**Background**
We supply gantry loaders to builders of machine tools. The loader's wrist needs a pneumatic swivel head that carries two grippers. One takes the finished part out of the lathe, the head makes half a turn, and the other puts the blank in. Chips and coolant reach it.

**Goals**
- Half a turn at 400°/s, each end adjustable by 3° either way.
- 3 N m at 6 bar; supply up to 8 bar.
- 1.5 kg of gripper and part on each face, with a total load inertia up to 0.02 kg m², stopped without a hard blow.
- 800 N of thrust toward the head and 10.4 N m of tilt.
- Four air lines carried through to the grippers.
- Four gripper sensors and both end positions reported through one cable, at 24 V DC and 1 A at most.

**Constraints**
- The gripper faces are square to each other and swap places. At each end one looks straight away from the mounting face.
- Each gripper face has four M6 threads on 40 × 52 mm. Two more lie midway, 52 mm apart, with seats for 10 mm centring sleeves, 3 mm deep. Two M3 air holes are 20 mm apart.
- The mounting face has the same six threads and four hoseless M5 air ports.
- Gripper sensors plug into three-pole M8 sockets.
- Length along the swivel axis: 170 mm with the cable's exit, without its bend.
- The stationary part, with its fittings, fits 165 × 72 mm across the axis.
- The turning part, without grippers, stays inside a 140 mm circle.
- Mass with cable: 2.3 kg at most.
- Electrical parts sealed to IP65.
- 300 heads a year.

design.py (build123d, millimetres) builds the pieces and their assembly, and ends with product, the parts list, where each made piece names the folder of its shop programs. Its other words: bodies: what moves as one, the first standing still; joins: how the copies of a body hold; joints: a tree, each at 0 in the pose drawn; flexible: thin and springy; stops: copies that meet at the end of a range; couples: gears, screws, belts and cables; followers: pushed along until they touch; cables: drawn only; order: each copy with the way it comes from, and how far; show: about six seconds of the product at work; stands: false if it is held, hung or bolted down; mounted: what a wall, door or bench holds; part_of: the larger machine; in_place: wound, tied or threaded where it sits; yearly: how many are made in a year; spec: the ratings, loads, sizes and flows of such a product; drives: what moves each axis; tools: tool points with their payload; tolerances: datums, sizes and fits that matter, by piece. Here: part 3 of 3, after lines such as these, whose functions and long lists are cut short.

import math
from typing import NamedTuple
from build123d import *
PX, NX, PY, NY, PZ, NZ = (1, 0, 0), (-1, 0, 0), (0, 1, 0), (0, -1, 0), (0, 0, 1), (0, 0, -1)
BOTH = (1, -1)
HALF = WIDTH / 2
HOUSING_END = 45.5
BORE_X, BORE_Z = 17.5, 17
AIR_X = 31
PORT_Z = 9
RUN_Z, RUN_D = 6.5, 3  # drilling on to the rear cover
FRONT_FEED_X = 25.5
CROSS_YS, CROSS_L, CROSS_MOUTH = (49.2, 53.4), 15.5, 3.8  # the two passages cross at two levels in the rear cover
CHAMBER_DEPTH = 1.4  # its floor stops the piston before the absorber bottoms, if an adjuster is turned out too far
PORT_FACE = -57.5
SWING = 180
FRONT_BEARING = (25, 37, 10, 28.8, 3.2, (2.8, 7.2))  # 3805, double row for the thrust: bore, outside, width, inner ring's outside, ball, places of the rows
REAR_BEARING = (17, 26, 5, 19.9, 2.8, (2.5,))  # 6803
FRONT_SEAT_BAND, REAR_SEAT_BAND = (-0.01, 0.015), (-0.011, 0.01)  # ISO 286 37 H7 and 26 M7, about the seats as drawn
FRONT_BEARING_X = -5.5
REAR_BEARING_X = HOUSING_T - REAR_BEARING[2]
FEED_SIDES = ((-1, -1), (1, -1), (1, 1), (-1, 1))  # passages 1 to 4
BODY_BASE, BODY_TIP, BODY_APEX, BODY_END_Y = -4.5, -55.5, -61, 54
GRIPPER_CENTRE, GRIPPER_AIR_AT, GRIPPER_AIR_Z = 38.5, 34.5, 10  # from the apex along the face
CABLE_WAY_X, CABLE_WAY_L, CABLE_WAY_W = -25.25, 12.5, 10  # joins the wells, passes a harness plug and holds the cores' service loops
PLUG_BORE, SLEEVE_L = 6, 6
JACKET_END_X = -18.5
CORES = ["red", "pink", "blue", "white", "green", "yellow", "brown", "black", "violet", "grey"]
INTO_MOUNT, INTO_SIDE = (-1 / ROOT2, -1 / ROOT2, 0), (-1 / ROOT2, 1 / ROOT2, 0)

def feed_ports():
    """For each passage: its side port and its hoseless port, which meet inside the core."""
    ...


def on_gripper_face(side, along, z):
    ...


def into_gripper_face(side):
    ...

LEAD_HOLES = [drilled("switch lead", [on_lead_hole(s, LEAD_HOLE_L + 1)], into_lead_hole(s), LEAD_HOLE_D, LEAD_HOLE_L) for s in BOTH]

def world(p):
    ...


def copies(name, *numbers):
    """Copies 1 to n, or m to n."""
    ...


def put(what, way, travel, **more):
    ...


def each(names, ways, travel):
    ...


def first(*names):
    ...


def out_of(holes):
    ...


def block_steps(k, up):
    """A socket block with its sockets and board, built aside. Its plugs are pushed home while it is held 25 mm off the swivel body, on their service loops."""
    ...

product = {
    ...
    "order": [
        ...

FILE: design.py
        {"group": "bracket", "steps": [first("Angle bracket-1"), put(copies("Small drilling plug", 5, 6), PZ, 20), put(copies("Small drilling plug", 7, 8), NZ, 20),
                                       *[put(c, NX, 35) for c in copies("Shaft O-ring", 5)[::-1]],
                                       *[put(names, [-v for v in INTO_SIDE], 10) for names in (copies("Port O-ring", 5, 8), copies("Port plug", 4))]]},
        put("@bracket", PX, 56), put(copies("Bracket screw", 2), NX, 52),
        put("Switch plate-1", NX, 10), put(copies("Plate screw", 2), NX, 12), put(copies("Switch cam", 2), NX, 10), put(copies("Cam screw", 2), NX, 12),
        {"group": "swivel body", "steps": [
            first("Swivel body-1"), put(copies("Small drilling plug", 9, 10), PZ, 24), put(copies("Small drilling plug", 11, 12), NZ, 24),
            put(copies("Proximity switch", 2), PX, 18), put(copies("Switch set screw", 2), NZ, 22),
            *each(copies("Lead bush", 2), out_of(LEAD_HOLES), 50),
            {"put": ["Cable sleeve-1"], "path": [[CABLE_WAY_X - SLEEVE_L / 2 - JACKET_END_X, 0, 0], [0, 0, HALF + SLEEVE_L]]},
            {"group": "tip plug", "steps": [first("Tip plug-1"), put("Tip O-ring-1", NX, 14)]}, put("@tip plug", NX, 28), *each(copies("Plug set screw", 2), (PZ, NZ), 32),
            *block_steps(1, PZ), *block_steps(2, NZ), put(copies("Feed O-ring", 4), PX, 8)]},
        put("@swivel body", NX, 15), put(copies("Hub screw", 2), NX, 55),
        put(["Cable gland-1", "Gland seal-1"], PX, 14),
        put(copies("Adjuster", 2), NY, 16),
        *[put([f"Sealing washer-{k}", f"Sealing washer lip-{k}"], NY, 14) for k in (1, 2)], put(copies("Locknut", 2), NY, 14),
        *[put([f"Shock absorber-{k}", f"Absorber plunger-{k}"], PY, 46) for k in (1, 2)],
        *[put([f"Absorber washer-{k}", f"Absorber washer lip-{k}"], PY, 18) for k in (1, 2)], put(copies("Absorber locknut", 2), PY, 18),
        put(copies("Port O-ring", 3, 4), NY, 14),
        *[put([f"Throttle screw-{k}", f"Throttle elbow-{k}", f"Throttle collar-{k}"], NY, 14) for k in (1, 2)],
        put("Label-1", PZ, 5),
        put(copies("Ferrule", len(CORES)), NX, 8),
        {"put": ["Cable tie-1"], "in_place": "tied"},
    ],
    "show": [{"move": {"swivel": SWING}, "seconds": 1.5}, {"move": {"swivel": SWING}, "seconds": 1}, {"move": {"swivel": 0}, "seconds": 1.5},
             {"move": {"swivel": SWING}, "seconds": 1}, {"move": {"swivel": 0}, "seconds": 1}],
    "tolerances": {"Housing": {"features": [{"at": [FRONT_BEARING_X + FRONT_BEARING[2] / 2, 0, 0], "size": list(FRONT_SEAT_BAND)},
                                            {"at": [REAR_BEARING_X + REAR_BEARING[2] / 2, 0, 0], "size": list(REAR_SEAT_BAND)}]}},
    "stands": False,
    "mounted": ["Angle bracket-1"],
    "part_of": "gantry loader of a machine tool",
    "spec": {
        "grams": 2022, "volts": 24, "ip": 65,
        "work": [{"drive": "upper piston", "by": "fluid", "out": "swivel", "travel": SWING, "newtons": 3000, "rated": 456}],
        "loads": [{"on": "Swivel body-1", "newtons": 800, "way": list(PX), "at": world((BODY_TIP, 0, HALF / 2))}, {"in": "Housing-1", "bar": 8},
                  {"on": "Swivel body-1", "newtons": 200, "way": list(NZ), "at": world((BODY_TIP, 0, 0))}],
        "mates": [["Swivel body-1", "M6"], ["Angle bracket-1", "M6"], ["Angle bracket-1", "M5"]],
        "flows": [
            *[{"of": "air", "bar": 6, "in": world((AIR_X, PORT_FACE + 2, s * PORT_Z)), "out": world(end), "bore": 2}
              for s in BOTH for end in ((FRONT_FEED_X, -HOUSING_END - CHAMBER_DEPTH / 2, s * BORE_Z), (AIR_X - CROSS_L, HOUSING_END + CHAMBER_DEPTH / 2, s * (RUN_Z - CROSS_L)))],
            *[{"of": "air", "bar": 6, "in": world(Vector(port[0]) + Vector(INTO_MOUNT)), "out": world(Vector(on_gripper_face(a, GRIPPER_AIR_AT, b * GRIPPER_AIR_Z)) + Vector(into_gripper_face(a))), "bore": 1}
              for (_, port), (a, b) in zip(feed_ports(), FEED_SIDES)],
        ],
    },
}
